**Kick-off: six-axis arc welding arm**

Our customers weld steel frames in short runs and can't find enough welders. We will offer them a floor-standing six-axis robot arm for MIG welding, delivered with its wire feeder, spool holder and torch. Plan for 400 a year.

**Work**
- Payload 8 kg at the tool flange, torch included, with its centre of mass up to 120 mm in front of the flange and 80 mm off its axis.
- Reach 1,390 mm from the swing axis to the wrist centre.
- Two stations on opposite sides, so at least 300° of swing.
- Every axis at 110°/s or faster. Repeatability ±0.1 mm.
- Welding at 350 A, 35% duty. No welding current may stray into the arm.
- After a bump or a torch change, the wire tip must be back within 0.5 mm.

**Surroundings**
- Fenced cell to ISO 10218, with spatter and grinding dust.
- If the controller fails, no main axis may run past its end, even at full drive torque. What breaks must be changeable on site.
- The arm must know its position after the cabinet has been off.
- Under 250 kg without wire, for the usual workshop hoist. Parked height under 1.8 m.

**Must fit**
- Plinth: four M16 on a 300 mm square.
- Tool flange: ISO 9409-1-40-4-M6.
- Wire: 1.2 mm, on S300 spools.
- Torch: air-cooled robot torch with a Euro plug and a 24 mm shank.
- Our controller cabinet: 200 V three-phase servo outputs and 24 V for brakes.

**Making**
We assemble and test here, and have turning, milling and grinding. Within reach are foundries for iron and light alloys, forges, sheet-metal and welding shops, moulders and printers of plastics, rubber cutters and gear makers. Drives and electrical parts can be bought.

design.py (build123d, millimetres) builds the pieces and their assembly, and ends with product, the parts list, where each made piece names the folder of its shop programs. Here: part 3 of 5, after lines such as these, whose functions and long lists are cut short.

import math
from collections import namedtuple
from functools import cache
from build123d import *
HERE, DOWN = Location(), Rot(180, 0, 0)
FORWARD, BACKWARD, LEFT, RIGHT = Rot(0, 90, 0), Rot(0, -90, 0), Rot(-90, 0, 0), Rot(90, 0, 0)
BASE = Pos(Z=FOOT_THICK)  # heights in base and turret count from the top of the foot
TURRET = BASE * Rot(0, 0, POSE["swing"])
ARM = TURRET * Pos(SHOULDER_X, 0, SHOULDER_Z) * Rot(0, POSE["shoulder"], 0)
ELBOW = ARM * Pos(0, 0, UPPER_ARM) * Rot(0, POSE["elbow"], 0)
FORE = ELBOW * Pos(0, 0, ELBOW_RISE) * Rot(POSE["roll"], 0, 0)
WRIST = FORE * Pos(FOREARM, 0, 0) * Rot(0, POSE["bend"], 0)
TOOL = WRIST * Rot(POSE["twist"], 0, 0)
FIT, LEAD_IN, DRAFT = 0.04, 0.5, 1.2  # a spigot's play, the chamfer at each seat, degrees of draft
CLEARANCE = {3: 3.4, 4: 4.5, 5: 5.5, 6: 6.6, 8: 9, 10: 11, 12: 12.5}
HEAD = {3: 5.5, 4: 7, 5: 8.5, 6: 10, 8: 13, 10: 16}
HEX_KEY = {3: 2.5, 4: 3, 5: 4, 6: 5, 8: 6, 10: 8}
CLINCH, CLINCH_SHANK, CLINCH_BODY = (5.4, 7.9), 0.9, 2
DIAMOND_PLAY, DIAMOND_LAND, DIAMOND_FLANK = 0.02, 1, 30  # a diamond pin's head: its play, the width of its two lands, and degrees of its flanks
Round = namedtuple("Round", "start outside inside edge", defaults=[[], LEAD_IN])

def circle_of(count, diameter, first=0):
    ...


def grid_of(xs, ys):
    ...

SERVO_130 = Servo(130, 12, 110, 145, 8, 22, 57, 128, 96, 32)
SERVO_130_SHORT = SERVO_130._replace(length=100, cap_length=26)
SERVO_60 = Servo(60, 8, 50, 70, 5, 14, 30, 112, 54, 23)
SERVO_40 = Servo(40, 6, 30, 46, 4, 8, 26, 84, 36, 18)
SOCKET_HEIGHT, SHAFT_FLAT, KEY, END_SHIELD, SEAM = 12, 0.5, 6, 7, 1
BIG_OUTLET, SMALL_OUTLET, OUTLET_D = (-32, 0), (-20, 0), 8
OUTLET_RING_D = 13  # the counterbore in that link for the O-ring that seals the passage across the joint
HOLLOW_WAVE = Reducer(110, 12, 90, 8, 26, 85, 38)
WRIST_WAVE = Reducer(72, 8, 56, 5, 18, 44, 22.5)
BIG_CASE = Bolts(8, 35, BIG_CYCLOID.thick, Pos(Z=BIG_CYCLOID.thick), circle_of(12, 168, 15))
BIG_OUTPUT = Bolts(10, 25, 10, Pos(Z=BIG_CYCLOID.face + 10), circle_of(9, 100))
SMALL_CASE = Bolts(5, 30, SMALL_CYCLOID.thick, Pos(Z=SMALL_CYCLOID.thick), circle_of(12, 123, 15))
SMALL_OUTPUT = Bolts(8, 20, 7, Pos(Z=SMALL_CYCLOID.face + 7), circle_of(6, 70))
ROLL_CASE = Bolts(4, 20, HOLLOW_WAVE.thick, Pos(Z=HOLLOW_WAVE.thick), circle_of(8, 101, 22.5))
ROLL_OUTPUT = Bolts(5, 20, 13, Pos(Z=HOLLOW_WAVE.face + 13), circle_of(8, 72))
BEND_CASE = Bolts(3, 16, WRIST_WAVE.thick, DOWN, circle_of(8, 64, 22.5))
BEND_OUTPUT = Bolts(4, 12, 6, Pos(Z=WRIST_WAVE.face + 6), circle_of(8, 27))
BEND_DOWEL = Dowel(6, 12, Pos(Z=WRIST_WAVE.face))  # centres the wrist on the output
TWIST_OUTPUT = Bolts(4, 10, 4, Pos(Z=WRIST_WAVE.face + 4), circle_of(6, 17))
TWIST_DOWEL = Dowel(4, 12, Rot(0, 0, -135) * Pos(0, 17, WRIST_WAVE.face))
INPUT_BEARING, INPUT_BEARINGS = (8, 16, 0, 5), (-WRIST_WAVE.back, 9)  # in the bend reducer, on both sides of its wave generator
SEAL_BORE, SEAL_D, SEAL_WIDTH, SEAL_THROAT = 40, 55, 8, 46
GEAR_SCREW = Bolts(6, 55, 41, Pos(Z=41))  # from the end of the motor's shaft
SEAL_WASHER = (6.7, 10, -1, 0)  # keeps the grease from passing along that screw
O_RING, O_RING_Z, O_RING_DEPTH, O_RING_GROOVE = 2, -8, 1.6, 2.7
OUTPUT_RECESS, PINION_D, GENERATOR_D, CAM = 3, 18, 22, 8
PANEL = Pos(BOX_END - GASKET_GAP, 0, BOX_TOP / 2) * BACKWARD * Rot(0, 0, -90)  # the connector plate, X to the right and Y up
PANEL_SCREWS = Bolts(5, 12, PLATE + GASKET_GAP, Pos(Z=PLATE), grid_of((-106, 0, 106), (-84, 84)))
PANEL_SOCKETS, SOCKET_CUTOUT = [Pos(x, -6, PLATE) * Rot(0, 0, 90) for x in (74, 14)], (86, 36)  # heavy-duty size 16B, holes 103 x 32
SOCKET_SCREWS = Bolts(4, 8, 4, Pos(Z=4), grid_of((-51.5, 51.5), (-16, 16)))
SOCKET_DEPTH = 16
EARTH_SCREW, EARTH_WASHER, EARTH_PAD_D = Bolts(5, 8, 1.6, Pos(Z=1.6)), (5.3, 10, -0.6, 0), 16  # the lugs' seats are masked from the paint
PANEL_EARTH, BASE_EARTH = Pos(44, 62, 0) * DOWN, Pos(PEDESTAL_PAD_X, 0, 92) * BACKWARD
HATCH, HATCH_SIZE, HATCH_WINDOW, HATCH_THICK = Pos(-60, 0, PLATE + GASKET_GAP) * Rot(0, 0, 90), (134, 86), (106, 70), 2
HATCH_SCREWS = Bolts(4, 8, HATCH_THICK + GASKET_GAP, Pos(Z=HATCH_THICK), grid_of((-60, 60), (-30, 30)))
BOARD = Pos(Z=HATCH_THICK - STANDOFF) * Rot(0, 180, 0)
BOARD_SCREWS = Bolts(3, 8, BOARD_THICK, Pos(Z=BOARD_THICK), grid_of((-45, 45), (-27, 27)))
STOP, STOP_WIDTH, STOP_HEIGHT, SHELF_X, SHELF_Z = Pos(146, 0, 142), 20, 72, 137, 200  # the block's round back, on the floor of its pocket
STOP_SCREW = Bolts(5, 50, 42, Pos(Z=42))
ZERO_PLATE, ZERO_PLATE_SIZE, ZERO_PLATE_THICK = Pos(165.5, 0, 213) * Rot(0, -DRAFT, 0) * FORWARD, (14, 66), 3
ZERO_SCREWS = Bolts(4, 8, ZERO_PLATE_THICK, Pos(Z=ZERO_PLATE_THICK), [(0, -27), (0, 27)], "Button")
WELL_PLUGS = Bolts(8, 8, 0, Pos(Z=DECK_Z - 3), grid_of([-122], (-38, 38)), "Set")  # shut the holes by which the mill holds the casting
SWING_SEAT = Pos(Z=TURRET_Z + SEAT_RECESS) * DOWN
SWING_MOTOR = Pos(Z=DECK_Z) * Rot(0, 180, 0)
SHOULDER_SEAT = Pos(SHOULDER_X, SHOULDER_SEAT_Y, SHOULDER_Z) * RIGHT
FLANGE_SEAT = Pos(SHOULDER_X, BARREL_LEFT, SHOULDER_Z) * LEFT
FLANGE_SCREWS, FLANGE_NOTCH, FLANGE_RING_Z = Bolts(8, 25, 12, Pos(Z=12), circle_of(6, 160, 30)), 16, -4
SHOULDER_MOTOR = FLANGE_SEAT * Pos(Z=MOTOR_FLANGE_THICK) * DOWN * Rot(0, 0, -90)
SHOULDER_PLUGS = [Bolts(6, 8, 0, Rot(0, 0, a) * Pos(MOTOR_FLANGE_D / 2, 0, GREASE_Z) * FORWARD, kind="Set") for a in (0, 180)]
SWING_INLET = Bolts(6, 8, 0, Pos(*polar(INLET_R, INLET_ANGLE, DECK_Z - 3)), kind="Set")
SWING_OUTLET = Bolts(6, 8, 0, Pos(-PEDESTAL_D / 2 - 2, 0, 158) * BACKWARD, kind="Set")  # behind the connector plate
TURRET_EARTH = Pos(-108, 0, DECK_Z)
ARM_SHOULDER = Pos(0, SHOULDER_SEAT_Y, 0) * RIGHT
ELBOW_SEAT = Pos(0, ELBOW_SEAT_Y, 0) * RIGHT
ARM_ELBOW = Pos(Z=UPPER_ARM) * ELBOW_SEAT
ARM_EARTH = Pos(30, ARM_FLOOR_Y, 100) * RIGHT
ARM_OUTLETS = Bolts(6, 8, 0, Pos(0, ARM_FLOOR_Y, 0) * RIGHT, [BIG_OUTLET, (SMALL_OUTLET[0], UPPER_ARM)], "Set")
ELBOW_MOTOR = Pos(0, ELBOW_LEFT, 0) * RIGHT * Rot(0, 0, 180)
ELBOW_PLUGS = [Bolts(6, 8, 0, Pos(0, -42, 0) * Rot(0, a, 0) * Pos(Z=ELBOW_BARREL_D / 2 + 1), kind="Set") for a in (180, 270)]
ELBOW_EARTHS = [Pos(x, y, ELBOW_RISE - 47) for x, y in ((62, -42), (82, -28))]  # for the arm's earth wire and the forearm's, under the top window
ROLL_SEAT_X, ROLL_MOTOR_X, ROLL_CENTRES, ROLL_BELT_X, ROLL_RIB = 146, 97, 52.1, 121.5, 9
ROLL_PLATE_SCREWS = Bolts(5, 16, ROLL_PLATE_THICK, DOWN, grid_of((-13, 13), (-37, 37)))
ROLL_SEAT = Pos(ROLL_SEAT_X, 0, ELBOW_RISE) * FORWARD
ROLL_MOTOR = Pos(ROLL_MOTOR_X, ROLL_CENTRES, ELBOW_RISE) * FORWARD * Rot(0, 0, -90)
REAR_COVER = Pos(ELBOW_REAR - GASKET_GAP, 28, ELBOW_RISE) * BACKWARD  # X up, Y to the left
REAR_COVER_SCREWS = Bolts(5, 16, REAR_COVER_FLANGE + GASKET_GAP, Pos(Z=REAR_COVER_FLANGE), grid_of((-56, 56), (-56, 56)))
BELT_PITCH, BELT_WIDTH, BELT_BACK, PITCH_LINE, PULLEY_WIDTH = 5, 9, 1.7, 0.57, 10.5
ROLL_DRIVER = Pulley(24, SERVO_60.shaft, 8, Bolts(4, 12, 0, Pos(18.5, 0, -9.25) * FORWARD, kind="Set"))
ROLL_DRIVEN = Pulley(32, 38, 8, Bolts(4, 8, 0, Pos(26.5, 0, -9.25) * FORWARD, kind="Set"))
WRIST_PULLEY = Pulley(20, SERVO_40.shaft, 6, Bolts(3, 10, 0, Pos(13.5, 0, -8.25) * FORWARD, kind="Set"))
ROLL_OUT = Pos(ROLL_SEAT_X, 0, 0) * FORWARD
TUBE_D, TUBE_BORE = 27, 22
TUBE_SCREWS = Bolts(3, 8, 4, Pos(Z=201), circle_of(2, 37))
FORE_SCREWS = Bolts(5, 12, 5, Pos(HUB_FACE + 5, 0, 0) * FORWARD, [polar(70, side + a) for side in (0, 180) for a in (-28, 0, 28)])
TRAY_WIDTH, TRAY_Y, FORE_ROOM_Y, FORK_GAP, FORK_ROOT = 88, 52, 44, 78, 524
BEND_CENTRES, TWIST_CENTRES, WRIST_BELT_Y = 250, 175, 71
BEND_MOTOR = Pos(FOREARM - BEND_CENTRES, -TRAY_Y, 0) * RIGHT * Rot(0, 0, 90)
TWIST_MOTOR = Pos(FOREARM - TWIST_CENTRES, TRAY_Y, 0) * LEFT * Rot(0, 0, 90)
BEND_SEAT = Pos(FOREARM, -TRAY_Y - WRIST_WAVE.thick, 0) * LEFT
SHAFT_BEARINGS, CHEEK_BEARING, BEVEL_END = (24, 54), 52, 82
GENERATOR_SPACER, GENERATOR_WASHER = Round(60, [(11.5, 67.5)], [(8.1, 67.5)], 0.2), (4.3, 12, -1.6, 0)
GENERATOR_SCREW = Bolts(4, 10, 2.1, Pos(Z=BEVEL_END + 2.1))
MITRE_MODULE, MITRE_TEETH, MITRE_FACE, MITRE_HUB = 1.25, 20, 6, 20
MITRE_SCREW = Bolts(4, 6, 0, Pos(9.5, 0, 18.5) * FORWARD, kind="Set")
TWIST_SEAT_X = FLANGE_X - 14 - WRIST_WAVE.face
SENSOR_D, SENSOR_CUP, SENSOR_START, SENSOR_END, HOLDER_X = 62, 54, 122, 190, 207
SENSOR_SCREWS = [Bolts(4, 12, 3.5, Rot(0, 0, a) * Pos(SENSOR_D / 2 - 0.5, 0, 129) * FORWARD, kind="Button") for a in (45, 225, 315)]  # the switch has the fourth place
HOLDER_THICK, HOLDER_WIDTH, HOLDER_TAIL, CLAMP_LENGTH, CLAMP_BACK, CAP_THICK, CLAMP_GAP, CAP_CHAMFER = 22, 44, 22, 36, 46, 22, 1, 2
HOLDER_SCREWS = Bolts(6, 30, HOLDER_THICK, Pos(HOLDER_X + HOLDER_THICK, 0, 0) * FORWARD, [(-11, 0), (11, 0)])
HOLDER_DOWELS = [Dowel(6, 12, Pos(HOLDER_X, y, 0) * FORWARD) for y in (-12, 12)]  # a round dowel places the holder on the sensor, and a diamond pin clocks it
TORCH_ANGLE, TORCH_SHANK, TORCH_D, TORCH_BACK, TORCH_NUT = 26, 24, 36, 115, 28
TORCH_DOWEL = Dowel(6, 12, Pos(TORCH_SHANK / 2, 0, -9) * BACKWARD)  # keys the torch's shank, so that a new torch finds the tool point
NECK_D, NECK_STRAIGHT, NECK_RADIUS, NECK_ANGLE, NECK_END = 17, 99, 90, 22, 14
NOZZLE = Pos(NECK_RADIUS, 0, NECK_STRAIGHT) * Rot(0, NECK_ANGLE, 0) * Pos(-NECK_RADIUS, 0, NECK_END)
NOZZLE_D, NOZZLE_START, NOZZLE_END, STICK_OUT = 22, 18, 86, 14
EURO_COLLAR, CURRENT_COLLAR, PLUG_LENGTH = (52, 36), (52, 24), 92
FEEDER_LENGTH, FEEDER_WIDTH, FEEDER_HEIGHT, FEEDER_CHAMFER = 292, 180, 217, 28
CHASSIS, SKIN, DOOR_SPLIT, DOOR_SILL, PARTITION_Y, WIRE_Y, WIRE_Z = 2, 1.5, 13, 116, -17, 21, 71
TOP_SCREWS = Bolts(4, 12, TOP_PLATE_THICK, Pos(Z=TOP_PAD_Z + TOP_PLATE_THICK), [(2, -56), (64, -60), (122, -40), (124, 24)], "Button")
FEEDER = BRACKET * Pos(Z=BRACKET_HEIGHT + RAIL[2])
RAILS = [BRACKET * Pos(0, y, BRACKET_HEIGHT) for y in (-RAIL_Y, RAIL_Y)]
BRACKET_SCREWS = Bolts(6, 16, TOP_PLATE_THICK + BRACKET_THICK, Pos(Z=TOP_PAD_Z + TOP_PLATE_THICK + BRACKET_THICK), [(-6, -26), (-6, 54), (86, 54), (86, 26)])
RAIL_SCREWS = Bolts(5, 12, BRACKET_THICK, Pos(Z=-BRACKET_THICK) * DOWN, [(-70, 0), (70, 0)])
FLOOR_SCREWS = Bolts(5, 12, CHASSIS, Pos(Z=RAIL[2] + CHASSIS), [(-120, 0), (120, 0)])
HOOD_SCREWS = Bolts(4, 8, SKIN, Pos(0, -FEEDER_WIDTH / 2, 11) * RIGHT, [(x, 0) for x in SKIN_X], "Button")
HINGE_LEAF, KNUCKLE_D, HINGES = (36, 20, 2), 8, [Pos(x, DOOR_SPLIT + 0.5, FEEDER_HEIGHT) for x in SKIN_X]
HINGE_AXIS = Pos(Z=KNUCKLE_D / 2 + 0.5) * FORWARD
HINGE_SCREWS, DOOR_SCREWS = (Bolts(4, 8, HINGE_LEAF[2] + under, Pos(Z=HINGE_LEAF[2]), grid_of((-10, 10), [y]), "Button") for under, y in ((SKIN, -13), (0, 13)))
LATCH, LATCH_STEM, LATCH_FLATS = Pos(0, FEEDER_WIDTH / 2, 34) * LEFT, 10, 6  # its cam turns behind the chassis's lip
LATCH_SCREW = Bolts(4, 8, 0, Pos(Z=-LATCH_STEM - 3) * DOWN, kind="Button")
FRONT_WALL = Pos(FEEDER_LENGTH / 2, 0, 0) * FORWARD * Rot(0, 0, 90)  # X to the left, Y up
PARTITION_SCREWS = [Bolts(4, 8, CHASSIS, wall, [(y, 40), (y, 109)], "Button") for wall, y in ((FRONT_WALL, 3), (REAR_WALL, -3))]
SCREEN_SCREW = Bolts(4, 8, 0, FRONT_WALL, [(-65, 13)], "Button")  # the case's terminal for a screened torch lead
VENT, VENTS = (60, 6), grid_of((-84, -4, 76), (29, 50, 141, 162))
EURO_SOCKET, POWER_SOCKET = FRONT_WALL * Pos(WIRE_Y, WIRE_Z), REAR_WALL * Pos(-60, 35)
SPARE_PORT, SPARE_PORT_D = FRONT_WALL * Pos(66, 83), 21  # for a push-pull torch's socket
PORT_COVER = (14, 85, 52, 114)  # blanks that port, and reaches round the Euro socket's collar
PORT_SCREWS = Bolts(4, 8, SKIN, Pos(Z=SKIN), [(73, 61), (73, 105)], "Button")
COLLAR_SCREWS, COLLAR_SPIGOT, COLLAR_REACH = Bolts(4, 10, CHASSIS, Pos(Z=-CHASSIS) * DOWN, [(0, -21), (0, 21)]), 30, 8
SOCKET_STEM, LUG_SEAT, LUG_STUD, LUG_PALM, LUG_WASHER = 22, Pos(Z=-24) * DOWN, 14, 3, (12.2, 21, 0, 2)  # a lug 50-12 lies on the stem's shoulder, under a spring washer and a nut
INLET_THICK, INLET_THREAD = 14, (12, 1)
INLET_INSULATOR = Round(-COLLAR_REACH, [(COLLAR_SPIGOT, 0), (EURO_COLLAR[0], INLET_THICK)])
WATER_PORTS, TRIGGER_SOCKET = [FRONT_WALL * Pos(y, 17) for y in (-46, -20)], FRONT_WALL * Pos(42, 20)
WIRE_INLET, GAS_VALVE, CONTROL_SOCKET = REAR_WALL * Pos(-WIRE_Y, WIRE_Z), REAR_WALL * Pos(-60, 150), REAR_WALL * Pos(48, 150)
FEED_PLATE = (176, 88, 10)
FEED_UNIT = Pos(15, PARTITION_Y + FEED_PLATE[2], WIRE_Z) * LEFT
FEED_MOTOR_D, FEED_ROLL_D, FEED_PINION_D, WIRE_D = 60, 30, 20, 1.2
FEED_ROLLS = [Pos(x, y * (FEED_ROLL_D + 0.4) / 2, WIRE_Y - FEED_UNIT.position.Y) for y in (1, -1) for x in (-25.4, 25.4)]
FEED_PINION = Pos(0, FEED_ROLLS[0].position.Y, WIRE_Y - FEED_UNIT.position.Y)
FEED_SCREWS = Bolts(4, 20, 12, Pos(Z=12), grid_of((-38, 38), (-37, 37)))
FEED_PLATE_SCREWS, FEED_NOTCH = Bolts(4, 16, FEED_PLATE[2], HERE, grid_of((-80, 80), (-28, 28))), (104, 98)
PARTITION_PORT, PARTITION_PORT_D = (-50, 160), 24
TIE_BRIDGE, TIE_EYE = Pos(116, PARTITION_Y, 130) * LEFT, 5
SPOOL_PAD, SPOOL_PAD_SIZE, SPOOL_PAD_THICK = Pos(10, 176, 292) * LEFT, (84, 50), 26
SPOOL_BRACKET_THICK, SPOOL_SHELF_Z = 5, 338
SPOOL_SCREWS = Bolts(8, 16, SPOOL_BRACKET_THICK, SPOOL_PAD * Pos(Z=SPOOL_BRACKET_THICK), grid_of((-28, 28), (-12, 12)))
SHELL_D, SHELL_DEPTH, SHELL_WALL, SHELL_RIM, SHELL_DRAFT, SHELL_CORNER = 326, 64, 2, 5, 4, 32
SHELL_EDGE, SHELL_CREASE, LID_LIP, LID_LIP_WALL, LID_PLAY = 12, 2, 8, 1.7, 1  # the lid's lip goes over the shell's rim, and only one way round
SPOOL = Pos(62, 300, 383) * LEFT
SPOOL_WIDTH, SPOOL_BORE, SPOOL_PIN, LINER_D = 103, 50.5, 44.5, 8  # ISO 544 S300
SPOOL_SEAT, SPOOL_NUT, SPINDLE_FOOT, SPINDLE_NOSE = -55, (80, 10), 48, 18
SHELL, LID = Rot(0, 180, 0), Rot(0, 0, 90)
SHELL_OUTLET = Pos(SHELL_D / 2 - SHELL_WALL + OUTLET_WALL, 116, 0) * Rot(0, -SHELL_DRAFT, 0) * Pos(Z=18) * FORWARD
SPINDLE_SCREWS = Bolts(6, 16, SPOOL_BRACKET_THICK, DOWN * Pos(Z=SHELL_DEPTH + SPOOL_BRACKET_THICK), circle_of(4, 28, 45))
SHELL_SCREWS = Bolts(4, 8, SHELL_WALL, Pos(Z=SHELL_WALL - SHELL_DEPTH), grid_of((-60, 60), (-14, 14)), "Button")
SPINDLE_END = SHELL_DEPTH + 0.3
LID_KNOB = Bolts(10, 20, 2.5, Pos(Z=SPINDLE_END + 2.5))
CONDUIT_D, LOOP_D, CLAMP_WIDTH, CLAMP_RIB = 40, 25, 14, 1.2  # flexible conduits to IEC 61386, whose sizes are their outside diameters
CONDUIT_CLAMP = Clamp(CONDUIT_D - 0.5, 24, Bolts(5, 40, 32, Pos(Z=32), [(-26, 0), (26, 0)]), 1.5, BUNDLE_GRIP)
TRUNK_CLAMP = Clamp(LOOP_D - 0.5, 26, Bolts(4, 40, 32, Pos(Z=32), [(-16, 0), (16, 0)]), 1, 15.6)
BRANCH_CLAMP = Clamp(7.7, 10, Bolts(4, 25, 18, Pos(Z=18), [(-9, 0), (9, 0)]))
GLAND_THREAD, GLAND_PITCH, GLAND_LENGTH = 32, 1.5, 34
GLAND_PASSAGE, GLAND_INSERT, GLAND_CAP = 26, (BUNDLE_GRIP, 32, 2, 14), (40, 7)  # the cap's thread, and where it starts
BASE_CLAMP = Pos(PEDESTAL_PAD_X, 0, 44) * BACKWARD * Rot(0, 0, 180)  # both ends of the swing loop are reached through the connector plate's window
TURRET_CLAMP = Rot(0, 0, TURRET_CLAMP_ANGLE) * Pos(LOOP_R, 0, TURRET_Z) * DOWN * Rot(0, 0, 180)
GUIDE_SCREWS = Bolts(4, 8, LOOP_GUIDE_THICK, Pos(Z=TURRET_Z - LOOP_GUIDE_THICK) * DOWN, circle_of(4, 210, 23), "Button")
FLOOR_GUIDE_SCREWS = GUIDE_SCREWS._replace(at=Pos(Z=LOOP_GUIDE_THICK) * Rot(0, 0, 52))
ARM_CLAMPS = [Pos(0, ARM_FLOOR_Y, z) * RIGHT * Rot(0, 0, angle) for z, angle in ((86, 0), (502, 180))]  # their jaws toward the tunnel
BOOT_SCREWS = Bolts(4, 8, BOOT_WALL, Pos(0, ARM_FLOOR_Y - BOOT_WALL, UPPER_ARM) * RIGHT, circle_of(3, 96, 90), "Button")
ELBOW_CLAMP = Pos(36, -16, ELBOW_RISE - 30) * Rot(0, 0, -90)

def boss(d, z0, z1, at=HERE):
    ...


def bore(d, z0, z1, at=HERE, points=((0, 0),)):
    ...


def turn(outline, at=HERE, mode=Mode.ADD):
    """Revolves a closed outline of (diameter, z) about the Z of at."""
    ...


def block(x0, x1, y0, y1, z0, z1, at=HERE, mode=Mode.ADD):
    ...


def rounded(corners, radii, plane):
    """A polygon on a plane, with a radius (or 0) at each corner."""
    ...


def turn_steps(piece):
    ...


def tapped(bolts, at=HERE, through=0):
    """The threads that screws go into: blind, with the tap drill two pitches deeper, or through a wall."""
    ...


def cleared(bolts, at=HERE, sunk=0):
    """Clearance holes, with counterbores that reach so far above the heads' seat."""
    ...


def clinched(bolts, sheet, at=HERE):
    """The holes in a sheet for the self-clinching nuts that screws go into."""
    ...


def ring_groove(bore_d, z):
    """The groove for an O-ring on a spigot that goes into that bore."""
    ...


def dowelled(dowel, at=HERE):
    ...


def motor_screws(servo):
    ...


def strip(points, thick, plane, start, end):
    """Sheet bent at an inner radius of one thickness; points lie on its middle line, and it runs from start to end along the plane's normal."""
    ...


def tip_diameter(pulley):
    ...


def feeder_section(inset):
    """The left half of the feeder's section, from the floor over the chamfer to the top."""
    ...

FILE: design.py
def make_feeder_chassis():
    """Floor, front and rear wall, with a lip on each side for hood and door."""
    t, end, half = CHASSIS, (FEEDER_LENGTH - CHASSIS) / 2, feeder_section(SKIN + 0.4)
    side, lip = FEEDER_WIDTH / 2 - SKIN - t / 2, FEEDER_LENGTH / 2 - 34
    with BuildPart() as chassis:
        strip([(-end, FEEDER_HEIGHT), (-end, t / 2), (end, t / 2), (end, FEEDER_HEIGHT)], t, Plane.XZ, -FEEDER_WIDTH, FEEDER_WIDTH)
        extrude(rounded(half + [(-y, z) for y, z in half[::-1]], [0, 2, 2, 2, 2, 0], Plane.YZ), FEEDER_LENGTH, both=True, mode=Mode.INTERSECT)
        block(-lip - 3, lip + 3, side - 4, FEEDER_WIDTH, 0, t, mode=Mode.SUBTRACT)
        block(-lip - 3, lip + 3, -FEEDER_WIDTH, 4 - side, 0, t, mode=Mode.SUBTRACT)
        strip([(-side, 20), (-side, t / 2), (side, t / 2), (side, 20)], t, Plane.YZ, -lip, lip)
        block(DOOR_SPLIT, FEEDER_WIDTH, DOOR_SILL - 1, FEEDER_HEIGHT, -t, 0, FRONT_WALL, Mode.SUBTRACT)
        for at in (EURO_SOCKET, POWER_SOCKET, WIRE_INLET):
            bore(COLLAR_SPIGOT + 0.5, -t, 0, at)
            cleared(COLLAR_SCREWS, at)
        for at in (*WATER_PORTS, TRIGGER_SOCKET, GAS_VALVE, CONTROL_SOCKET):
            bore(CLEARANCE[12], -t, 0, at)
        for screws in PARTITION_SCREWS:
            cleared(screws)
        for rail in RAILS:
            cleared(FLOOR_SCREWS, FEEDER.inverse() * rail)
        for screws in (HOOD_SCREWS, SCREEN_SCREW):
            clinched(screws, t)
        bore(SPARE_PORT_D, -t, 0, SPARE_PORT)
        clinched(PORT_SCREWS, t, FRONT_WALL)
    return chassis.part


def make_port_cover():
    with BuildPart() as cover:
        with BuildSketch() as outline:
            Polygon(*grid_of(PORT_COVER[:2], PORT_COVER[2:])[::-1], align=None)
            with Locations((WIRE_Y, WIRE_Z)):
                Circle(EURO_COLLAR[0] / 2 + 0.5, mode=Mode.SUBTRACT)
            fillet(outline.vertices(), 1.5)
        extrude(amount=SKIN)
        cleared(PORT_SCREWS)
    return cover.part


def make_feeder_partition():
    t, y, end, top = CHASSIS, PARTITION_Y - CHASSIS / 2, FEEDER_LENGTH / 2 - 1.5 * CHASSIS, FEEDER_HEIGHT - SKIN - CHASSIS / 2
    with BuildPart() as partition:
        strip([(-end, DOOR_SPLIT - 3), (-end, y), (end, y), (end, DOOR_SPLIT - 3)], t, Plane.XY, 30, 190)
        strip([(y, 100), (y, top), (DOOR_SPLIT - 2, top)], t, Plane.YZ, 12 - end, end - 12)
        with BuildSketch(Plane(FEED_UNIT).offset(-FEED_PLATE[2])):
            RectangleRounded(*FEED_NOTCH, 6)
        extrude(amount=-t, mode=Mode.SUBTRACT)
        bore(COLLAR_SPIGOT + 18, -FEEDER_LENGTH, 0, EURO_SOCKET)
        bore(PARTITION_PORT_D, -t, 0, Pos(PARTITION_PORT[0], PARTITION_Y, PARTITION_PORT[1]) * LEFT)
        bore(TIE_EYE, -t, 0, TIE_BRIDGE, circle_of(2, 2 * TIE_EYE))
        clinched(FEED_PLATE_SCREWS, t, FEED_UNIT)
        for screws in PARTITION_SCREWS:
            clinched(screws, t)
        for at in HINGES:
            clinched(HINGE_SCREWS, t, at)
    return partition.part


def make_feed_insulator():
    """The live feed unit and the partition are each screwed to it, and never to each other"""
    with BuildPart() as plate:
        Box(*FEED_PLATE, align=(Align.CENTER, Align.CENTER, Align.MAX))
        bore(FEED_MOTOR_D + 2, -FEED_PLATE[2], 0)
        tapped(FEED_SCREWS, through=FEED_PLATE[2])
        cleared(FEED_PLATE_SCREWS)
    return plate.part


def make_inlet_insulator():
    """Carries the live liner coupling in the rear wall."""
    with BuildPart() as collar:
        turn_steps(INLET_INSULATOR)
        bore(INLET_THREAD[0], -COLLAR_REACH, INLET_THICK)
        tapped(COLLAR_SCREWS)
    return collar.part


def make_feeder_hood():
    with BuildPart() as hood:
        strip([(-y, z) for y, z in feeder_section(SKIN / 2)] + [(DOOR_SPLIT, FEEDER_HEIGHT - SKIN / 2)], SKIN, Plane.YZ, -FEEDER_LENGTH / 2, FEEDER_LENGTH / 2)
        with BuildSketch(Plane.XZ.offset(FEEDER_WIDTH / 2)):
            with Locations(*VENTS):
                SlotOverall(*VENT)
        extrude(amount=-SKIN, mode=Mode.SUBTRACT)
        cleared(HOOD_SCREWS)
        for at in HINGES:
            cleared(HINGE_SCREWS, at)
    return hood.part


def make_feeder_door():
    """Covers the rolls, and swings up on two friction hinges; its tab fills the upper corner of the front."""
    t, front, half = SKIN, FEEDER_LENGTH / 2, feeder_section(0)
    side, knee = (FEEDER_WIDTH - t) / 2, half[1][1] - 4
    with BuildPart() as door:
        strip(feeder_section(t / 2) + [(DOOR_SPLIT + 1, FEEDER_HEIGHT - t / 2)], t, Plane.YZ, -front, front - 2 * t - 0.8)
        strip([(front - 20, side), (front - t / 2, side), (front - t / 2, side - 20)], t, Plane.XY, DOOR_SILL, knee)
        tab = [(DOOR_SPLIT + 1, DOOR_SILL), (side - 3, DOOR_SILL), (side - 3, half[1][1] + 3), half[2], (DOOR_SPLIT + 1, FEEDER_HEIGHT)]
        extrude(rounded(tab, [2, 0, 2, 2, 2], Plane.YZ.offset(front - t)), t)
        for at in HINGES:
            clinched(DOOR_SCREWS, t, at)
        bore(CLEARANCE[12], -t, 0, LATCH)
    return door.part


def make_spool_bracket():
    """A shelf that steps out from the turret's pad to the spindle."""
    t, pad, hub = SPOOL_BRACKET_THICK, SPOOL_PAD.position, SPOOL.position
    outer, half = hub.Y - SHELL_DEPTH - t / 2, SPOOL_PAD_SIZE[0] / 2
    with BuildPart() as bracket:
        strip([(pad.Y + t / 2, pad.Z - 26), (pad.Y + t / 2, SPOOL_SHELF_Z), (outer, SPOOL_SHELF_Z), (outer, hub.Z + 24)], t, Plane.YZ, pad.X - half, hub.X + 70)
        cleared(SPOOL_SCREWS)
        cleared(SPINDLE_SCREWS, SPOOL)
        tapped(SHELL_SCREWS, SPOOL, through=t)
    return bracket.part


def shell_outline(inset):
    """A circle with one square corner."""
    r = SHELL_D / 2 - inset
    with BuildSketch() as outline:
        with BuildLine():
            CenterArc((0, 0), r, 90, 270)
            FilletPolyline((r, 0), (r, r), (0, r), radius=SHELL_CORNER - inset)
        make_face()
    return outline.sketch.face()


def shell_form(wall=0):
    """Half of the spool's cover, or its room."""
    with BuildPart() as form:
        extrude(shell_outline(wall), SHELL_DEPTH - wall, dir=(0, 0, 1), taper=SHELL_DRAFT)
        fillet(form.faces().sort_by(Axis.Z)[-1].edges(), SHELL_EDGE - wall)
    return form.part


def creases(form):
    """The edges at which a form's walls rise from its level faces."""
    return [edge for face in form.faces().filter_by(Plane.XY) for wire in face.inner_wires() for edge in wire.edges()]

def make_spool_shell():
    with BuildPart() as shell:
        add(shell_form())
        extrude(shell_outline(-SHELL_RIM), SHELL_WALL, dir=(0, 0, 1))
        fillet(creases(shell.part), SHELL_CREASE)
        add(shell_form(SHELL_WALL), mode=Mode.SUBTRACT)
        bore(SPINDLE_FOOT + 2, 0, SHELL_DEPTH)
        cleared(SHELL_SCREWS, SHELL)
        bore(CLEARANCE[12], -6, 3, SHELL_OUTLET)
    return shell.part


def lid_form(wall=0):
    """The shell's form on a step that makes the lip, or its room."""
    with BuildPart() as form:
        add(shell_form(wall))
        step = Pos(Z=SHELL_WALL - wall) * shell_outline(-SHELL_RIM - LID_PLAY - (0 if wall else LID_LIP_WALL))
        extrude(step, wall - SHELL_WALL - LID_LIP, dir=(0, 0, 1), taper=-SHELL_DRAFT)
        fillet(form.faces().filter_by(Plane.XY).sort_by(Axis.Z)[1].outer_wire().edges(), 1 if wall else 3.5)
    return form.part


def lid_outline():
    return Pos(Z=-LID_LIP) * shell_outline(-2 * SHELL_RIM - LID_PLAY - SHELL_WALL)


def make_spool_lid():
    with BuildPart() as lid:
        add(lid_form())
        extrude(lid_outline(), SHELL_WALL, dir=(0, 0, 1))
        fillet(creases(lid.part), SHELL_CREASE)
        add(lid_form(SHELL_WALL), mode=Mode.SUBTRACT)
        bore(SPINDLE_NOSE + 1, 0, SHELL_DEPTH)
    return lid.part


# ================================================================ bought: screws, bearings, seals
@cache
def make_screw(kind, d, length):
    """ISO 4762 cap screw, ISO 7380 button head screw or ISO 4026 set screw."""
    tip, key = min(0.12 * d, 0.6), {"Cap": HEX_KEY[d], "Button": 0.625 * d, "Set": d / 2}[kind]
    head = {"Cap": [(HEAD[d], 0), (HEAD[d], 0.9 * d), (0.9 * HEAD[d], d)], "Button": [(1.9 * d, 0), (1.9 * d, 0.08 * d), (1.72 * d, 0.22 * d), (0.78 * d, 0.55 * d)], "Set": []}[kind]
    top = head[-1][1] if head else 0
    with BuildPart() as screw:
        turn([(0, -length), (d - 2 * tip, -length), (d, tip - length), (d, 0), *head, (0, top)])
        with BuildSketch(Plane.XY.offset(top)):
            RegularPolygon(key / 2, 6, major_radius=False)
        extrude(amount=-0.4 * d, mode=Mode.SUBTRACT)
    return screw.part


def ring(inside, outside, z0, z1, edge=0):
    with BuildPart() as part:
        boss(outside, z0, z1)
        bore(inside, z0, z1)
        if edge:
            chamfer(part.edges().filter_by(GeomType.CIRCLE), edge)
    return part.part


def make_dowel(dowel):
    with BuildPart() as pin:
        boss(dowel.d, 0, dowel.length)
        chamfer(pin.edges().filter_by(GeomType.CIRCLE), 0.6)
    return pin.part


def make_diamond_pin(dowel):
    """Its shank is round; its head is relieved to two lands, which stand across the line to the round dowel or pilot."""
    head, slope = dowel.d - DIAMOND_PLAY, math.tan(math.radians(DIAMOND_FLANK))
    tip = (head + DIAMOND_LAND / slope) / 2
    with BuildPart() as pin:
        turn_steps(Round(0, [(head, dowel.length / 2), (dowel.d, dowel.length)]))
        with BuildSketch():
            Circle(dowel.d)
            Polygon((tip, 0), (0, tip * slope), (-tip, 0), (0, -tip * slope), align=None, mode=Mode.SUBTRACT)
        extrude(amount=dowel.length / 2, mode=Mode.SUBTRACT)
    return pin.part


def make_panel_nut():
    with BuildPart() as nut:
        with BuildSketch():
            RegularPolygon(9, 6, major_radius=False)
            Circle(6, mode=Mode.SUBTRACT)
        extrude(amount=6)
    return nut.part


def make_clinch_nut():
    d, (shank, body) = 4, CLINCH
    with BuildPart() as nut:
        turn([(d, -CLINCH_SHANK), (shank, -CLINCH_SHANK), (shank, 0), (body, 0), (body, CLINCH_BODY), (d, CLINCH_BODY)])
    return nut.part


def make_inner_ring(bearing):
    return ring(bearing[0], bearing[1], 0, bearing[3], 0.3)


def make_outer_ring(bearing):
    return ring(bearing[1] + 0.4, bearing[2], 0, bearing[3], 0.3)


def make_lip_seal():
    """DIN 3760, 40 x 55 x 8."""
    with BuildPart() as seal:
        turn([(SEAL_D, 0), (SEAL_D, SEAL_WIDTH), (SEAL_D - 4, SEAL_WIDTH), (SEAL_D - 4, 2), (SEAL_BORE + 5, 2), (SEAL_BORE + 4, 6.5), (SEAL_BORE + 1, 6.5), (SEAL_BORE - 0.4, 5), (SEAL_BORE + 2, 0)])
    return seal.part


def make_o_ring(bore_d):
    with BuildPart() as cord:
        Torus(bore_d / 2 - O_RING_DEPTH + O_RING / 2, O_RING / 2)
    return cord.part


def make_outlet_ring():
    """It lies against its counterbore's wall, and the reducer's flange squeezes it by a fifth."""
    with BuildPart() as cord:
        Torus((OUTLET_RING_D - O_RING) / 2, O_RING / 2)
    return cord.part


def make_belt(driver, driven, centres):
    """The belt's back, lying on the tips of both pulleys; the driven one is at the origin, the driver along X."""
    with BuildPart() as belt:
        with BuildSketch(Plane.XY.offset(-BELT_WIDTH / 2)):
            for back, mode in ((BELT_BACK, Mode.ADD), (0, Mode.SUBTRACT)):
                near, far = tip_diameter(driven) / 2 + back, tip_diameter(driver) / 2 + back
                angle = math.degrees(math.acos((near - far) / centres))
                with BuildLine():
                    first = CenterArc((0, 0), near, angle, 360 - 2 * angle)
                    second = CenterArc((centres, 0), far, -angle, 2 * angle)
                    Line(first @ 1, second @ 0)
                    Line(second @ 1, first @ 0)
                make_face(mode=mode)
        extrude(amount=BELT_WIDTH)
    return belt.part


def make_mitre_gear():
    """A stock mitre gear with its cone's apex at the origin."""
    m, cone = MITRE_MODULE, MITRE_MODULE * MITRE_TEETH / math.sqrt(2)

    def spot(along, high, across=0):
        return Vector(cone + high, across * math.sqrt(2), cone - high) * (along / cone / math.sqrt(2))

    flank = [(-1.4 * m, 1.05 * m), (-0.6 * m, 0.92 * m), (0, 0.75 * m), (0.5 * m, 0.56 * m), (m, 0.32 * m)]
    toe, heel, back = spot(cone - MITRE_FACE, -1.25 * m), spot(cone, -1.25 * m), SHAFT_BEARINGS[0]
    with BuildPart() as gear:
        turn([(0, toe.Z), (2 * toe.X, toe.Z), (2 * heel.X, heel.Z), (MITRE_HUB, heel.Z + 1.6), (MITRE_HUB, back - 1), (11, back - 1), (11, back), (0, back)])
        ends = [Wire.make_polygon([spot(along, h, w) for h, w in flank] + [spot(along, h, -w) for h, w in flank[::-1]]) for along in (cone - MITRE_FACE + 0.1, cone - 0.1)]
        with PolarLocations(0, MITRE_TEETH):
            add(Solid.make_loft(ends, ruled=True))
        bore(SERVO_40.shaft, 0, back)
        bore(MITRE_SCREW.d, -MITRE_SCREW.at.position.X, 1, MITRE_SCREW.at)
    return gear.part


# ================================================================ bought: servo motors
def motor_sockets(servo):
    """The mouths of the power and the encoder socket, looking along their Z."""
    side = servo.size / 2
    if servo.size > 100:
        return [Pos(side + SOCKET_HEIGHT, y, 22 - servo.length) * FORWARD for y in (-14, 14)]
    return [Pos(side + SOCKET_HEIGHT / 2 + 0.5, y, 42 - servo.length) * Rot(0, 180, 0) for y in (-9, 9)]


def rotor_sizes(servo):
    """The magnets' diameter, where the winding ends, and the brake's diameter."""
    return round(0.5 * servo.size), round(-0.66 * servo.length), round(0.76 * servo.size)


def make_stator(servo):
    """The motor's flange and ribbed housing, with the winding and the rotor's bearings."""
    screws, (magnets, winding, brake) = motor_screws(servo), rotor_sizes(servo)
    diagonal = servo.circle - HEAD[servo.screw] - 2
    with BuildPart() as stator:
        with BuildSketch():
            Rectangle(servo.size, servo.size)
            Circle(servo.circle / 2 + 1.1 * servo.screw, mode=Mode.INTERSECT)
        extrude(amount=-servo.plate)
        with BuildSketch() as section:
            Rectangle(servo.size, servo.size)
            Rectangle(diagonal, diagonal, rotation=45, mode=Mode.INTERSECT)
        extrude(amount=-servo.length)
        if servo.size > 100:
            with BuildSketch(Plane.XY.offset(-servo.plate - 2)):
                for across, first, count in ((servo.size, 90, 3), (diagonal, 45, 4)):
                    with PolarLocations(across / 2, count, first, 90 * count), GridLocations(0, servo.size / 15, 1, 5):
                        Rectangle(5, 4)
            extrude(amount=servo.plate + 12 - servo.length, mode=Mode.SUBTRACT)
            with BuildSketch(Plane.XY.offset(END_SHIELD - servo.length)):
                Rectangle(2 * servo.size, 2 * servo.size)
                add(offset(section.sketch, -SEAM, mode=Mode.PRIVATE), mode=Mode.SUBTRACT)
            extrude(amount=SEAM, mode=Mode.SUBTRACT)
        for mouth in motor_sockets(servo):
            if servo.size > 100:
                boss(22, -SOCKET_HEIGHT - 1, 0, mouth)
            else:
                block(-SOCKET_HEIGHT / 2 - 0.5, SOCKET_HEIGHT / 2 + 0.5, -8, 8, -12, 0, mouth)
        turn([(0, 0), (servo.pilot - FIT, 0), (servo.pilot - FIT, 2.5), (servo.pilot - 1, 3), (0, 3)])
        bore(servo.shaft + 0.1, -servo.length, 3)
        bore(magnets + 1, winding, -servo.plate)
        bore(brake, -servo.length, winding - 4)
        cleared(screws)
    return stator.part


def make_rotor(servo):
    """The shaft with its magnets, and its key or flat."""
    magnets, winding, _ = rotor_sizes(servo)
    with BuildPart() as rotor:
        turn_steps(Round(-servo.length - servo.cap_length / 2, [(servo.shaft - FIT / 2, winding + 1), (magnets, -servo.plate - 1), (servo.shaft - FIT / 2, servo.shaft_length)]))
        if servo.size > 100:
            block(0, servo.shaft / 2 + 2.5, -KEY / 2, KEY / 2, 14, servo.shaft_length - 4)
            tapped(GEAR_SCREW, Pos(Z=servo.shaft_length))
        else:
            block(servo.shaft / 2 - SHAFT_FLAT, servo.shaft, -5, 5, 8, servo.shaft_length, mode=Mode.SUBTRACT)
    return rotor.part


def make_brake(servo):
    """Spring-applied, released by 24 V"""
    _, winding, brake = rotor_sizes(servo)
    return ring(servo.shaft + 1, brake, -servo.length, winding - 4)


def make_encoder(servo):
    """The multi-turn absolute encoder in its cap."""
    with BuildPart() as encoder:
        boss(servo.cap, -servo.length - servo.cap_length, -servo.length)
        fillet(encoder.edges().sort_by(Axis.Z)[0], servo.cap / 14)
        bore(servo.shaft + 1, -servo.length - servo.cap_length / 2 - 1, -servo.length)
    return encoder.part


# ================================================================ bought: reducers
def make_reducer_case(reducer, screws):
    """The pin ring or circular spline, with the outer race of the output bearing."""
    with BuildPart() as case:
        turn_steps(Round(-reducer.back, [(reducer.pilot - FIT, 0), (reducer.flange, reducer.thick), (reducer.pilot - FIT, reducer.front)],
                         [(reducer.output + 0.1, 2), (reducer.output + 6.1, reducer.thick + 4), (reducer.output + 0.1, reducer.front)]))
        cleared(screws)
        if reducer.back > 10:
            ring_groove(reducer.pilot, O_RING_Z)
    return case.part


def make_reducer_output(reducer, screws, shaft, depth, dowel=None, outlet=None):
    """The carrier with its discs, or the flexspline, with the inner race and the tapped output face."""
    with BuildPart() as output:
        turn_steps(Round(1 - reducer.back, [(reducer.output - FIT, 2.05), (reducer.output + 6, reducer.thick + 3.95), (reducer.output - FIT, reducer.face)]))
        bore(shaft + 0.1, -reducer.back, depth)
        tapped(screws)
        if dowel:
            dowelled(dowel)
        if outlet:
            bore(OUTLET_D, -reducer.back, reducer.face, Pos(*outlet))
        if reducer.back < 10:
            bore(shaft + 2 * CAM + 0.1, 1.95, 8.05)
    return output.part


def make_input_gear(servo):
    """The reducer's input shaft, keyed to the motor's and drawn on by an end screw; in the motor's frame."""
    end = servo.shaft_length + GEAR_SCREW.grip + SEAL_WASHER[2]
    with BuildPart() as gear:
        turn_steps(Round(7, [(SEAL_BORE, servo.shaft_length + 4), (PINION_D, end)], [(servo.shaft, servo.shaft_length), (CLEARANCE[GEAR_SCREW.d], end)]))
        block(0, servo.shaft / 2 + 2.8, -KEY / 2, KEY / 2, 0, servo.shaft_length, mode=Mode.SUBTRACT)
    return gear.part


def make_roll_generator():
    """The hollow input shaft with the wave generator."""
    start = ROLL_BELT_X - PULLEY_WIDTH / 2 - ROLL_SEAT_X
    with BuildPart() as generator:
        turn_steps(Round(start, [(ROLL_DRIVEN.bore - FIT / 2, 2), (ROLL_DRIVEN.bore + 2 * CAM, 8), (ROLL_DRIVEN.bore - FIT / 2, HOLLOW_WAVE.face - 2)], [(TUBE_D + 2, HOLLOW_WAVE.face - 2)]))
        block(ROLL_DRIVEN.bore / 2 - SHAFT_FLAT, 30, -8, 8, start, -HOLLOW_WAVE.back - 3, mode=Mode.SUBTRACT)
    return generator.part


def make_bend_case():
    """Its back is shut by a cover that holds the outer input bearing."""
    with BuildPart() as case:
        add(make_reducer_case(WRIST_WAVE, BEND_CASE))
        add(ring(INPUT_BEARING[1], WRIST_WAVE.output + 4, -WRIST_WAVE.back, 0))
    return case.part


def make_bend_output():
    """It holds the inner input bearing."""
    with BuildPart() as output:
        add(make_reducer_output(WRIST_WAVE, BEND_OUTPUT, INPUT_BEARING[1], INPUT_BEARINGS[1] + INPUT_BEARING[3] + 0.1, BEND_DOWEL))
        bore(WRIST_WAVE.pilot, -WRIST_WAVE.back, LEAD_IN)
        bore(GENERATOR_D + 2 * CAM + 0.1, LEAD_IN, 8.05)
    return output.part


def make_bend_generator():
    shaft, tail = SERVO_40.shaft - FIT / 2, -22
    with BuildPart() as generator:
        turn_steps(Round(tail, [(shaft, 2), (GENERATOR_D + 2 * CAM, 8), (shaft, INPUT_BEARINGS[1] + INPUT_BEARING[3])]))
        block(SERVO_40.shaft / 2 - SHAFT_FLAT, 8, -5, 5, tail, -6, mode=Mode.SUBTRACT)
    return generator.part


def make_twist_output():
    """Its flexspline is open at the back, and goes on over the wave generator."""
    with BuildPart() as output:
        add(make_reducer_output(WRIST_WAVE, TWIST_OUTPUT, GENERATOR_D, 10, TWIST_DOWEL))
        bore(GENERATOR_D + 2 * CAM + 0.1, -WRIST_WAVE.back, 9)
    return output.part


def make_twist_generator():
    """Its hub sits on the flat of the bevel shaft, and stands proud of the shaft's end under the washer."""
    hub, floor = GENERATOR_SPACER.outside[-1][1] - TWIST_SEAT_X, GENERATOR_SCREW.at.position.Z + GENERATOR_WASHER[2] - TWIST_SEAT_X
    with BuildPart() as generator:
        turn_steps(Round(hub, [(16, -4), (GENERATOR_D, 2), (GENERATOR_D + 2 * CAM, 8)], [(SERVO_40.shaft, floor), (GENERATOR_WASHER[1] + 1, 8)]))
        block(SERVO_40.shaft / 2 - SHAFT_FLAT + 0.02, 5, -3, 3, hub + 1, floor - 1)
    return generator.part


# ================================================================ bought: sockets and glands
def make_base_socket():
    """A heavy-duty bulkhead housing with its insert and two latch pins."""
    with BuildPart() as socket:
        with BuildSketch():
            RectangleRounded(113, 43, 4)
        extrude(amount=SOCKET_SCREWS.grip)
        with BuildSketch():
            RectangleRounded(93, 43, 5)
        extrude(amount=28)
        with BuildSketch(Plane.XY.offset(28)):
            RectangleRounded(*SOCKET_CUTOUT, 3)
        extrude(amount=-16, mode=Mode.SUBTRACT)
        with BuildSketch():
            RectangleRounded(SOCKET_CUTOUT[0] - 2, SOCKET_CUTOUT[1] - 2, 3)
        extrude(amount=-SOCKET_DEPTH)
        for way in (LEFT, RIGHT):
            boss(7, 20, 27, Pos(Z=20) * way)
        cleared(SOCKET_SCREWS)
    return socket.part


def make_gland():
    """The body of a strain-relief gland for conduit of size 40, with a thread M32 x 1.5. The plugs pass it before the slit insert goes round the bundle."""
    _, insert, floor, top = GLAND_INSERT
    with BuildPart() as gland:
        turn_steps(Round(-12, [(GLAND_THREAD, 0), (44, GLAND_CAP[1] - 1), (GLAND_CAP[0], top - 1)], [(GLAND_PASSAGE, floor), (insert, top - 1)]))
    return gland.part


def make_gland_cap():
    """Squeezes the insert onto the bundle, and takes the conduit's end."""
    (thread, start), top = GLAND_CAP, GLAND_INSERT[3]
    with BuildPart() as cap:
        turn_steps(Round(start, [(49, GLAND_LENGTH)], [(thread, top), (GLAND_PASSAGE, top + 3), (CONDUIT_D, GLAND_LENGTH)]))
    return cap.part


def make_grommet(hole, wall, passage):
    with BuildPart() as grommet:
        turn_steps(Round(-2, [(hole + 6, 0), (hole, wall + 0.5), (hole + 4, wall + 2.5)], [(passage, wall + 2.5)]))
    return grommet.part


def make_bulkhead(d, length, passage, inner=12, floor=6):
    """A fitting that an M12 x 1 nut holds in a wall."""
    with BuildPart() as fitting:
        turn_steps(Round(-inner, [(12, 0), (d + 2, 5), (d - 2, 0.6 * length), (d, length)], [(passage, floor), (d - 6, length)]))
    return fitting.part


def make_gas_valve():
    """A solenoid valve behind the wall, with its inlet thread through it."""
    with BuildPart() as valve:
        boss(12, -CHASSIS, 16)
        block(-12, 12, -12, 12, -34, -CHASSIS)
        block(-14, 14, 12, 42, -33, -5)
        boss(6, -46, -34)
        bore(4, -46, 16)
    return valve.part


def make_socket_collar(collar, length):
    """The insulating collar of a welding socket, which reaches through the wall."""
    with BuildPart() as sleeve:
        turn([(SOCKET_STEM, -COLLAR_REACH), (COLLAR_SPIGOT, -COLLAR_REACH), (COLLAR_SPIGOT, 0), (collar, 0), (collar, 14), (collar - 8, length), (30, length), (30, length - 11), (SOCKET_STEM, length - 11)])
        tapped(COLLAR_SCREWS)
    return sleeve.part


def make_welding_socket(length, passage=0):
    """The brass body in that collar, with a stud M12 x 1 for the lug."""
    shoulder = LUG_SEAT.position.Z
    with BuildPart() as socket:
        turn_steps(Round(shoulder - LUG_STUD, [(12, shoulder), (SOCKET_STEM, length - 11), (30, length)]))
        bore(24, length - 8, length)
        if passage:
            bore(passage, shoulder - LUG_STUD, length)
    return socket.part


# ================================================================ bought: the door's hinges and latch
def hinge_half(side):
    """A leaf with a knuckle along its whole length."""
    length, width, thick = HINGE_LEAF
    block(-length / 2, length / 2, side, side * width, 0, thick)
    boss(KNUCKLE_D, -length / 2, length / 2, HINGE_AXIS)


def make_fixed_leaf():
    with BuildPart() as leaf:
        hinge_half(-1)
        bore(KNUCKLE_D + 2, -9, 9, HINGE_AXIS)
        boss(4, -9, 9, HINGE_AXIS)
        cleared(HINGE_SCREWS)
    return leaf.part


def make_door_leaf():
    with BuildPart() as leaf:
        hinge_half(1)
        for side in (-1, 1):
            bore(KNUCKLE_D + 2, side * 8.95, side * HINGE_LEAF[0], HINGE_AXIS)
        bore(4 + FIT, -9, 9, HINGE_AXIS)
        cleared(DOOR_SCREWS)
    return leaf.part


def make_latch_housing():
    with BuildPart() as housing:
        turn_steps(Round(-LATCH_STEM, [(12, 0), (20, 3)], [(8.1, 3)]))
    return housing.part


def make_latch_knob():
    with BuildPart() as knob:
        block(-3, 3, -15, 15, 5, 20)
        fillet(knob.edges().filter_by(Axis.X), 4)
        boss(16, 3.05, 7)
        boss(8, -LATCH_STEM - 3, 4)
        for side in (-1, 1):
            block(side * LATCH_FLATS / 2, side * 5, -5, 5, -LATCH_STEM - 3, -LATCH_STEM - 0.1, mode=Mode.SUBTRACT)
        tapped(LATCH_SCREW)
    return knob.part


def make_latch_cam():
    back = -LATCH_STEM - 3
    with BuildPart() as cam:
        block(-7, 7, -7, 24, back, -LATCH_STEM - 0.1)
        block(-7, 7, 15, 24, back, -SKIN - CHASSIS)
        chamfer(cam.edges().filter_by(Axis.Y).group_by(Axis.Z)[-1], 2)
        block(-LATCH_FLATS / 2, LATCH_FLATS / 2, -4, 4, back, 0, mode=Mode.SUBTRACT)
    return cam.part


# ================================================================ bought: feed unit, spool, sensor and torch
def make_feed_unit():
    """The roll plate with its wire guides and pressure levers, and the geared motor behind it."""
    line = FEED_ROLLS[0].position.Z
    with BuildPart() as unit:
        with BuildSketch():
            RectangleRounded(132, 88, 8)
        extrude(amount=FEED_SCREWS.grip)
        boss(FEED_MOTOR_D, -70, 0)
        for x in (-54, 54):
            block(x - 12, x + 12, -7, 7, 0, line + 7)
            boss(13, 7, 62, Pos(x, 0, line) * RIGHT)
        for roll in (*FEED_ROLLS, FEED_PINION):
            boss(10, -line, 9, roll)
            boss(18, -line, -6.1, roll)
            boss(14, 6.1, 9, roll)
        bore(2, -70, 70, Pos(Z=line) * FORWARD)
        cleared(FEED_SCREWS)
    return unit.part


def make_feed_roll():
    with BuildPart() as roll:
        turn([(10.1, -6), (FEED_ROLL_D, -6), (FEED_ROLL_D, -0.6), (FEED_ROLL_D - 1.2, 0), (FEED_ROLL_D, 0.6), (FEED_ROLL_D, 6), (10.1, 6)])
    return roll.part


def make_spindle():
    """The fixed part of the braked spool hub."""
    neck = SPOOL_SEAT + SPOOL_WIDTH + SPOOL_NUT[1]
    with BuildPart() as spindle:
        turn_steps(Round(-SHELL_DEPTH, [(SPINDLE_FOOT, SPOOL_SEAT - 4), (40, SPOOL_SEAT + 12), (24, neck), (36, SHELL_DEPTH - SHELL_WALL), (SPINDLE_NOSE, SPINDLE_END)]))
        tapped(SPINDLE_SCREWS)
        tapped(LID_KNOB)
    return spindle.part


def make_spool_hub():
    """A flange with the drive pin, and a barrel with a thread for the nut."""
    end = SPOOL_SEAT + SPOOL_WIDTH + SPOOL_NUT[1]
    with BuildPart() as hub:
        turn_steps(Round(SPOOL_SEAT - 4, [(105, SPOOL_SEAT), (SPOOL_BORE - 0.5, end)], [(40.1, SPOOL_SEAT + 13), (24.1, end)]))
        boss(9, SPOOL_SEAT, SPOOL_SEAT + 12, Pos(SPOOL_PIN, 0))
    return hub.part


def make_hub_nut():
    d, thick = SPOOL_NUT
    with BuildPart() as nut:
        turn_steps(Round(0, [(d, thick)], [(SPOOL_BORE - 0.5, thick)]))
        bore(16, 0, thick, points=circle_of(8, d + 8))
    return nut.part


def make_lid_knob():
    """A star knob DIN 6336, 50 across, with its stud."""
    with BuildPart() as knob:
        turn_steps(Round(-LID_KNOB.length, [(LID_KNOB.d, 0), (22, 17), (50, 32)]))
        bore(14, 17, 32, points=circle_of(7, 54))
    return knob.part


def make_wire_spool():
    """ISO 544 S300, half used."""
    with BuildPart() as spool:
        turn_steps(Round(0, [(300, 5), (240, SPOOL_WIDTH - 5), (300, SPOOL_WIDTH)], [(SPOOL_BORE, SPOOL_WIDTH)]))
        bore(10, 0, 14, Pos(SPOOL_PIN, 0))
    return spool.part


def make_sensor_body():
    with BuildPart() as body:
        turn([(SENSOR_CUP, SENSOR_START + LEAD_IN), (SENSOR_CUP + 2 * LEAD_IN, SENSOR_START), (SENSOR_D, SENSOR_START), (SENSOR_D, 170), (SENSOR_D + 4, 172), (SENSOR_D + 4, 180), (SENSOR_D + 3, 181), (SENSOR_D + 4, 182),
              (SENSOR_D + 4, SENSOR_END), (SENSOR_D, SENSOR_END), (SENSOR_D - 2, SENSOR_END - 6), (0, SENSOR_END - 6), (0, 137), (SENSOR_CUP, 137)])
        for screw in SENSOR_SCREWS:
            cleared(screw, sunk=2)
    return body.part


def make_sensor_boot():
    """The sprung output of the collision sensor, in its rubber boot."""
    with BuildPart() as boot:
        turn([(0, SENSOR_END - 6), (SENSOR_D - 2, SENSOR_END - 6), (SENSOR_D - 2, SENSOR_END), (34, SENSOR_END + 5), (34, HOLDER_X - 5), (40, HOLDER_X - 4), (40, HOLDER_X), (0, HOLDER_X)])
        tapped(HOLDER_SCREWS, BACKWARD)
        for dowel in HOLDER_DOWELS:
            dowelled(dowel, BACKWARD)
    return boot.part


def make_sensor_switch():
    with BuildPart() as switch:
        block(-SENSOR_D / 2 - 19, -SENSOR_D / 2 + 4, -11, 11, 128, 168)
        fillet(switch.edges().filter_by(Axis.Z), 2)
        bore(SENSOR_D, SENSOR_START, SENSOR_END)
    return switch.part


def make_torch_body():
    half = CLAMP_LENGTH / 2
    with BuildPart() as body:
        turn_steps(Round(-TORCH_BACK, [(TORCH_D, -half), (TORCH_SHANK, half)], [(5, 0), (NECK_D, half)]))
        dowelled(TORCH_DOWEL)
    return body.part


def make_torch_nut():
    with BuildPart() as nut:
        turn_steps(Round(0, [(TORCH_D + 3, 12), (TORCH_D + 1, TORCH_NUT)], [(28, TORCH_NUT)]))
    return nut.part


def make_torch_plug():
    """The Euro central plug."""
    with BuildPart() as plug:
        turn_steps(Round(-8, [(24, 0), (42, 16), (38, PLUG_LENGTH)], [(5, PLUG_LENGTH)]))
    return plug.part


def make_torch_neck():
    with BuildPart() as neck:
        with BuildLine(Plane.XZ):
            straight = Line((0, 0), (0, NECK_STRAIGHT))
            bend = JernArc(straight @ 1, straight % 1, NECK_RADIUS, -NECK_ANGLE)
            PolarLine(bend @ 1, NECK_END + NOZZLE_START + 30, direction=bend % 1)
        with BuildSketch():
            Circle(NECK_D / 2)
            Circle(2.5, mode=Mode.SUBTRACT)
        sweep()
        turn([(10, 0), (NOZZLE_D - 2, 0), (NOZZLE_D + 1, 2), (NOZZLE_D + 1, 11), (10, 11)], NOZZLE)
    return neck.part


def make_gas_nozzle():
    with BuildPart() as nozzle:
        turn([(NECK_D, NOZZLE_START), (NOZZLE_D + 1, NOZZLE_START), (NOZZLE_D + 1, 36), (NOZZLE_D, 37), (NOZZLE_D, 62), (18, NOZZLE_END), (15, NOZZLE_END), (19, 62), (19, 42), (NECK_D, 42)])
    return nozzle.part


def make_contact_tip():
    """The tip on its diffuser, whose cross holes let the gas into the nozzle"""
    start = NOZZLE_START + 30
    with BuildPart() as tip:
        turn([(5, start), (13, start), (13, start + 10), (8, start + 12), (8, NOZZLE_END - 8), (4, NOZZLE_END - 1), (1.4, NOZZLE_END - 1), (1.4, start + 10), (5, start + 8)])
        for way in (FORWARD, LEFT):
            bore(2.5, -8, 8, Pos(Z=start + 5) * way)
    return tip.part


# ================================================================ where the screws go
PANEL_AT, HATCH_AT, FEEDER_AT, TOOL_AT, SPOOL_AT = BASE * PANEL, BASE * PANEL * HATCH, ELBOW * FEEDER, TOOL * FORWARD, TURRET * SPOOL
MOTORS = {"Swing": (SERVO_130, "turret", TURRET * SWING_MOTOR), "Shoulder": (SERVO_130, "turret", TURRET * SHOULDER_MOTOR),
          "Elbow": (SERVO_130_SHORT, "elbow", ELBOW * ELBOW_MOTOR), "Roll": (SERVO_60, "elbow", ELBOW * ROLL_MOTOR),
          "Bend": (SERVO_40, "forearm", FORE * BEND_MOTOR), "Twist": (SERVO_40, "forearm", FORE * TWIST_MOTOR)}
MOTOR_AT = {name: at for name, (_, _, at) in MOTORS.items()}
MOTOR_COPY = {"Swing": "Big {}-1", "Shoulder": "Big {}-2", "Elbow": "Elbow {}-1", "Roll": "Roll {}-1", "Bend": "Wrist {}-1", "Twist": "Wrist {}-2"}
CROSS_SHAFT, TWIST_SHAFT = WRIST * LEFT, WRIST * FORWARD * Rot(0, 0, 180 / MITRE_TEETH)

PULLEYS = {"roll rotor": (ROLL_DRIVER, MOTOR_AT["Roll"] * Pos(Z=ROLL_BELT_X - ROLL_MOTOR_X)),
           "roll input": (ROLL_DRIVEN, ELBOW * ROLL_SEAT * Pos(Z=ROLL_BELT_X - ROLL_SEAT_X) * DOWN),
           "bend rotor": (WRIST_PULLEY, MOTOR_AT["Bend"] * Pos(Z=WRIST_BELT_Y - TRAY_Y)),
           "bend input": (WRIST_PULLEY, FORE * BEND_SEAT * Pos(Z=TRAY_Y + WRIST_WAVE.thick - WRIST_BELT_Y)),
           "twist rotor": (WRIST_PULLEY, MOTOR_AT["Twist"] * Pos(Z=WRIST_BELT_Y - TRAY_Y)),
           "cross shaft": (WRIST_PULLEY, CROSS_SHAFT * Pos(Z=WRIST_BELT_Y) * DOWN)}

# name: the body, and each pattern with the frame that it lies in
FASTENINGS = {
    "swing stop": ("base", [(BASE * STOP, STOP_SCREW)]),
    "floor guide": ("base", [(BASE, FLOOR_GUIDE_SCREWS)]),
    "zero plate": ("base", [(BASE * ZERO_PLATE, ZERO_SCREWS)]),
    "base clamp": ("base", [(BASE * BASE_CLAMP, TRUNK_CLAMP.screws)]),
    "swing output": ("base", [(BASE * SWING_SEAT, BIG_OUTPUT)]),
    "swing outlet": ("base", [(BASE, SWING_OUTLET)]),
    "panel": ("base", [(PANEL_AT, PANEL_SCREWS)]),
    "sockets": ("base", [(PANEL_AT * at, SOCKET_SCREWS) for at in PANEL_SOCKETS]),
    "panel earth": ("base", [(PANEL_AT * PANEL_EARTH, EARTH_SCREW)]),
    "base earth": ("base", [(BASE * BASE_EARTH, EARTH_SCREW)]),
    "hatch": ("base", [(HATCH_AT, HATCH_SCREWS)]),
    "board": ("base", [(HATCH_AT * BOARD, BOARD_SCREWS)]),
    "swing case": ("turret", [(TURRET * SWING_SEAT, BIG_CASE)]),
    "turret clamp": ("turret", [(TURRET * TURRET_CLAMP, TRUNK_CLAMP.screws)]),
    "turret earth": ("turret", [(TURRET * TURRET_EARTH, EARTH_SCREW)]),
    "loop guide": ("turret", [(TURRET, GUIDE_SCREWS)]),
    "shoulder case": ("turret", [(TURRET * SHOULDER_SEAT, BIG_CASE)]),
    "motor flange": ("turret", [(TURRET * FLANGE_SEAT, FLANGE_SCREWS)]),
    "swing plugs": ("turret", [(TURRET, SWING_INLET), (TURRET, WELL_PLUGS)]),
    "shoulder plugs": ("turret", [(TURRET * FLANGE_SEAT, plug) for plug in SHOULDER_PLUGS]),
    "spool bracket": ("turret", [(TURRET, SPOOL_SCREWS)]),
    "spindle": ("turret", [(SPOOL_AT, SPINDLE_SCREWS)]),
    "spool shell": ("turret", [(SPOOL_AT, SHELL_SCREWS)]),
    "shoulder output": ("upper arm", [(ARM * ARM_SHOULDER, BIG_OUTPUT)]),
    "elbow output": ("upper arm", [(ARM * ARM_ELBOW, SMALL_OUTPUT)]),
    "arm clamps": ("upper arm", [(ARM * at, CONDUIT_CLAMP.screws) for at in ARM_CLAMPS]),
    "arm earth": ("upper arm", [(ARM * ARM_EARTH, EARTH_SCREW)]),
    "arm outlets": ("upper arm", [(ARM, ARM_OUTLETS)]),
    "head boot": ("upper arm", [(ARM, BOOT_SCREWS)]),
    "elbow case": ("elbow", [(ELBOW * ELBOW_SEAT, SMALL_CASE)]),
    "elbow plugs": ("elbow", [(ELBOW, plug) for plug in ELBOW_PLUGS]),
    "elbow clamp": ("elbow", [(ELBOW * ELBOW_CLAMP, BRANCH_CLAMP.screws)]),
    "elbow earths": ("elbow", [(ELBOW * at, EARTH_SCREW) for at in ELBOW_EARTHS]),
    "roll case": ("elbow", [(ELBOW * ROLL_SEAT, ROLL_CASE)]),
    "roll plate": ("elbow", [(MOTOR_AT["Roll"], ROLL_PLATE_SCREWS)]),
    "top plate": ("elbow", [(ELBOW, TOP_SCREWS)]),
    "elbow cover": ("elbow", [(ELBOW * REAR_COVER, REAR_COVER_SCREWS)]),
    "feeder bracket": ("elbow", [(ELBOW, BRACKET_SCREWS)]),
    "rails": ("elbow", [(ELBOW * rail, RAIL_SCREWS) for rail in RAILS]),
    "feeder floor": ("elbow", [(ELBOW * rail, FLOOR_SCREWS) for rail in RAILS]),
    "collars": ("elbow", [(FEEDER_AT * at, COLLAR_SCREWS) for at in (EURO_SOCKET, WIRE_INLET)]),
    "current collar": ("elbow", [(FEEDER_AT * POWER_SOCKET, COLLAR_SCREWS)]),
    "screen": ("elbow", [(FEEDER_AT, SCREEN_SCREW)]),
    "port cover": ("elbow", [(FEEDER_AT * FRONT_WALL, PORT_SCREWS)]),
    "partition": ("elbow", [(FEEDER_AT, screws) for screws in PARTITION_SCREWS]),
    "feed unit": ("elbow", [(FEEDER_AT * FEED_UNIT, FEED_SCREWS)]),
    "feed insulator": ("elbow", [(FEEDER_AT * FEED_UNIT, FEED_PLATE_SCREWS)]),
    "hood": ("elbow", [(FEEDER_AT, HOOD_SCREWS)]),
    "hinges": ("elbow", [(FEEDER_AT * at, HINGE_SCREWS) for at in HINGES]),
    "door": ("door", [(FEEDER_AT * at, DOOR_SCREWS) for at in HINGES]),
    "latch": ("latch", [(FEEDER_AT * LATCH, LATCH_SCREW)]),
    "roll output": ("forearm", [(FORE * ROLL_OUT, ROLL_OUTPUT)]),
    "cable tube": ("forearm", [(FORE * FORWARD, TUBE_SCREWS)]),
    "forearm": ("forearm", [(FORE, FORE_SCREWS)]),
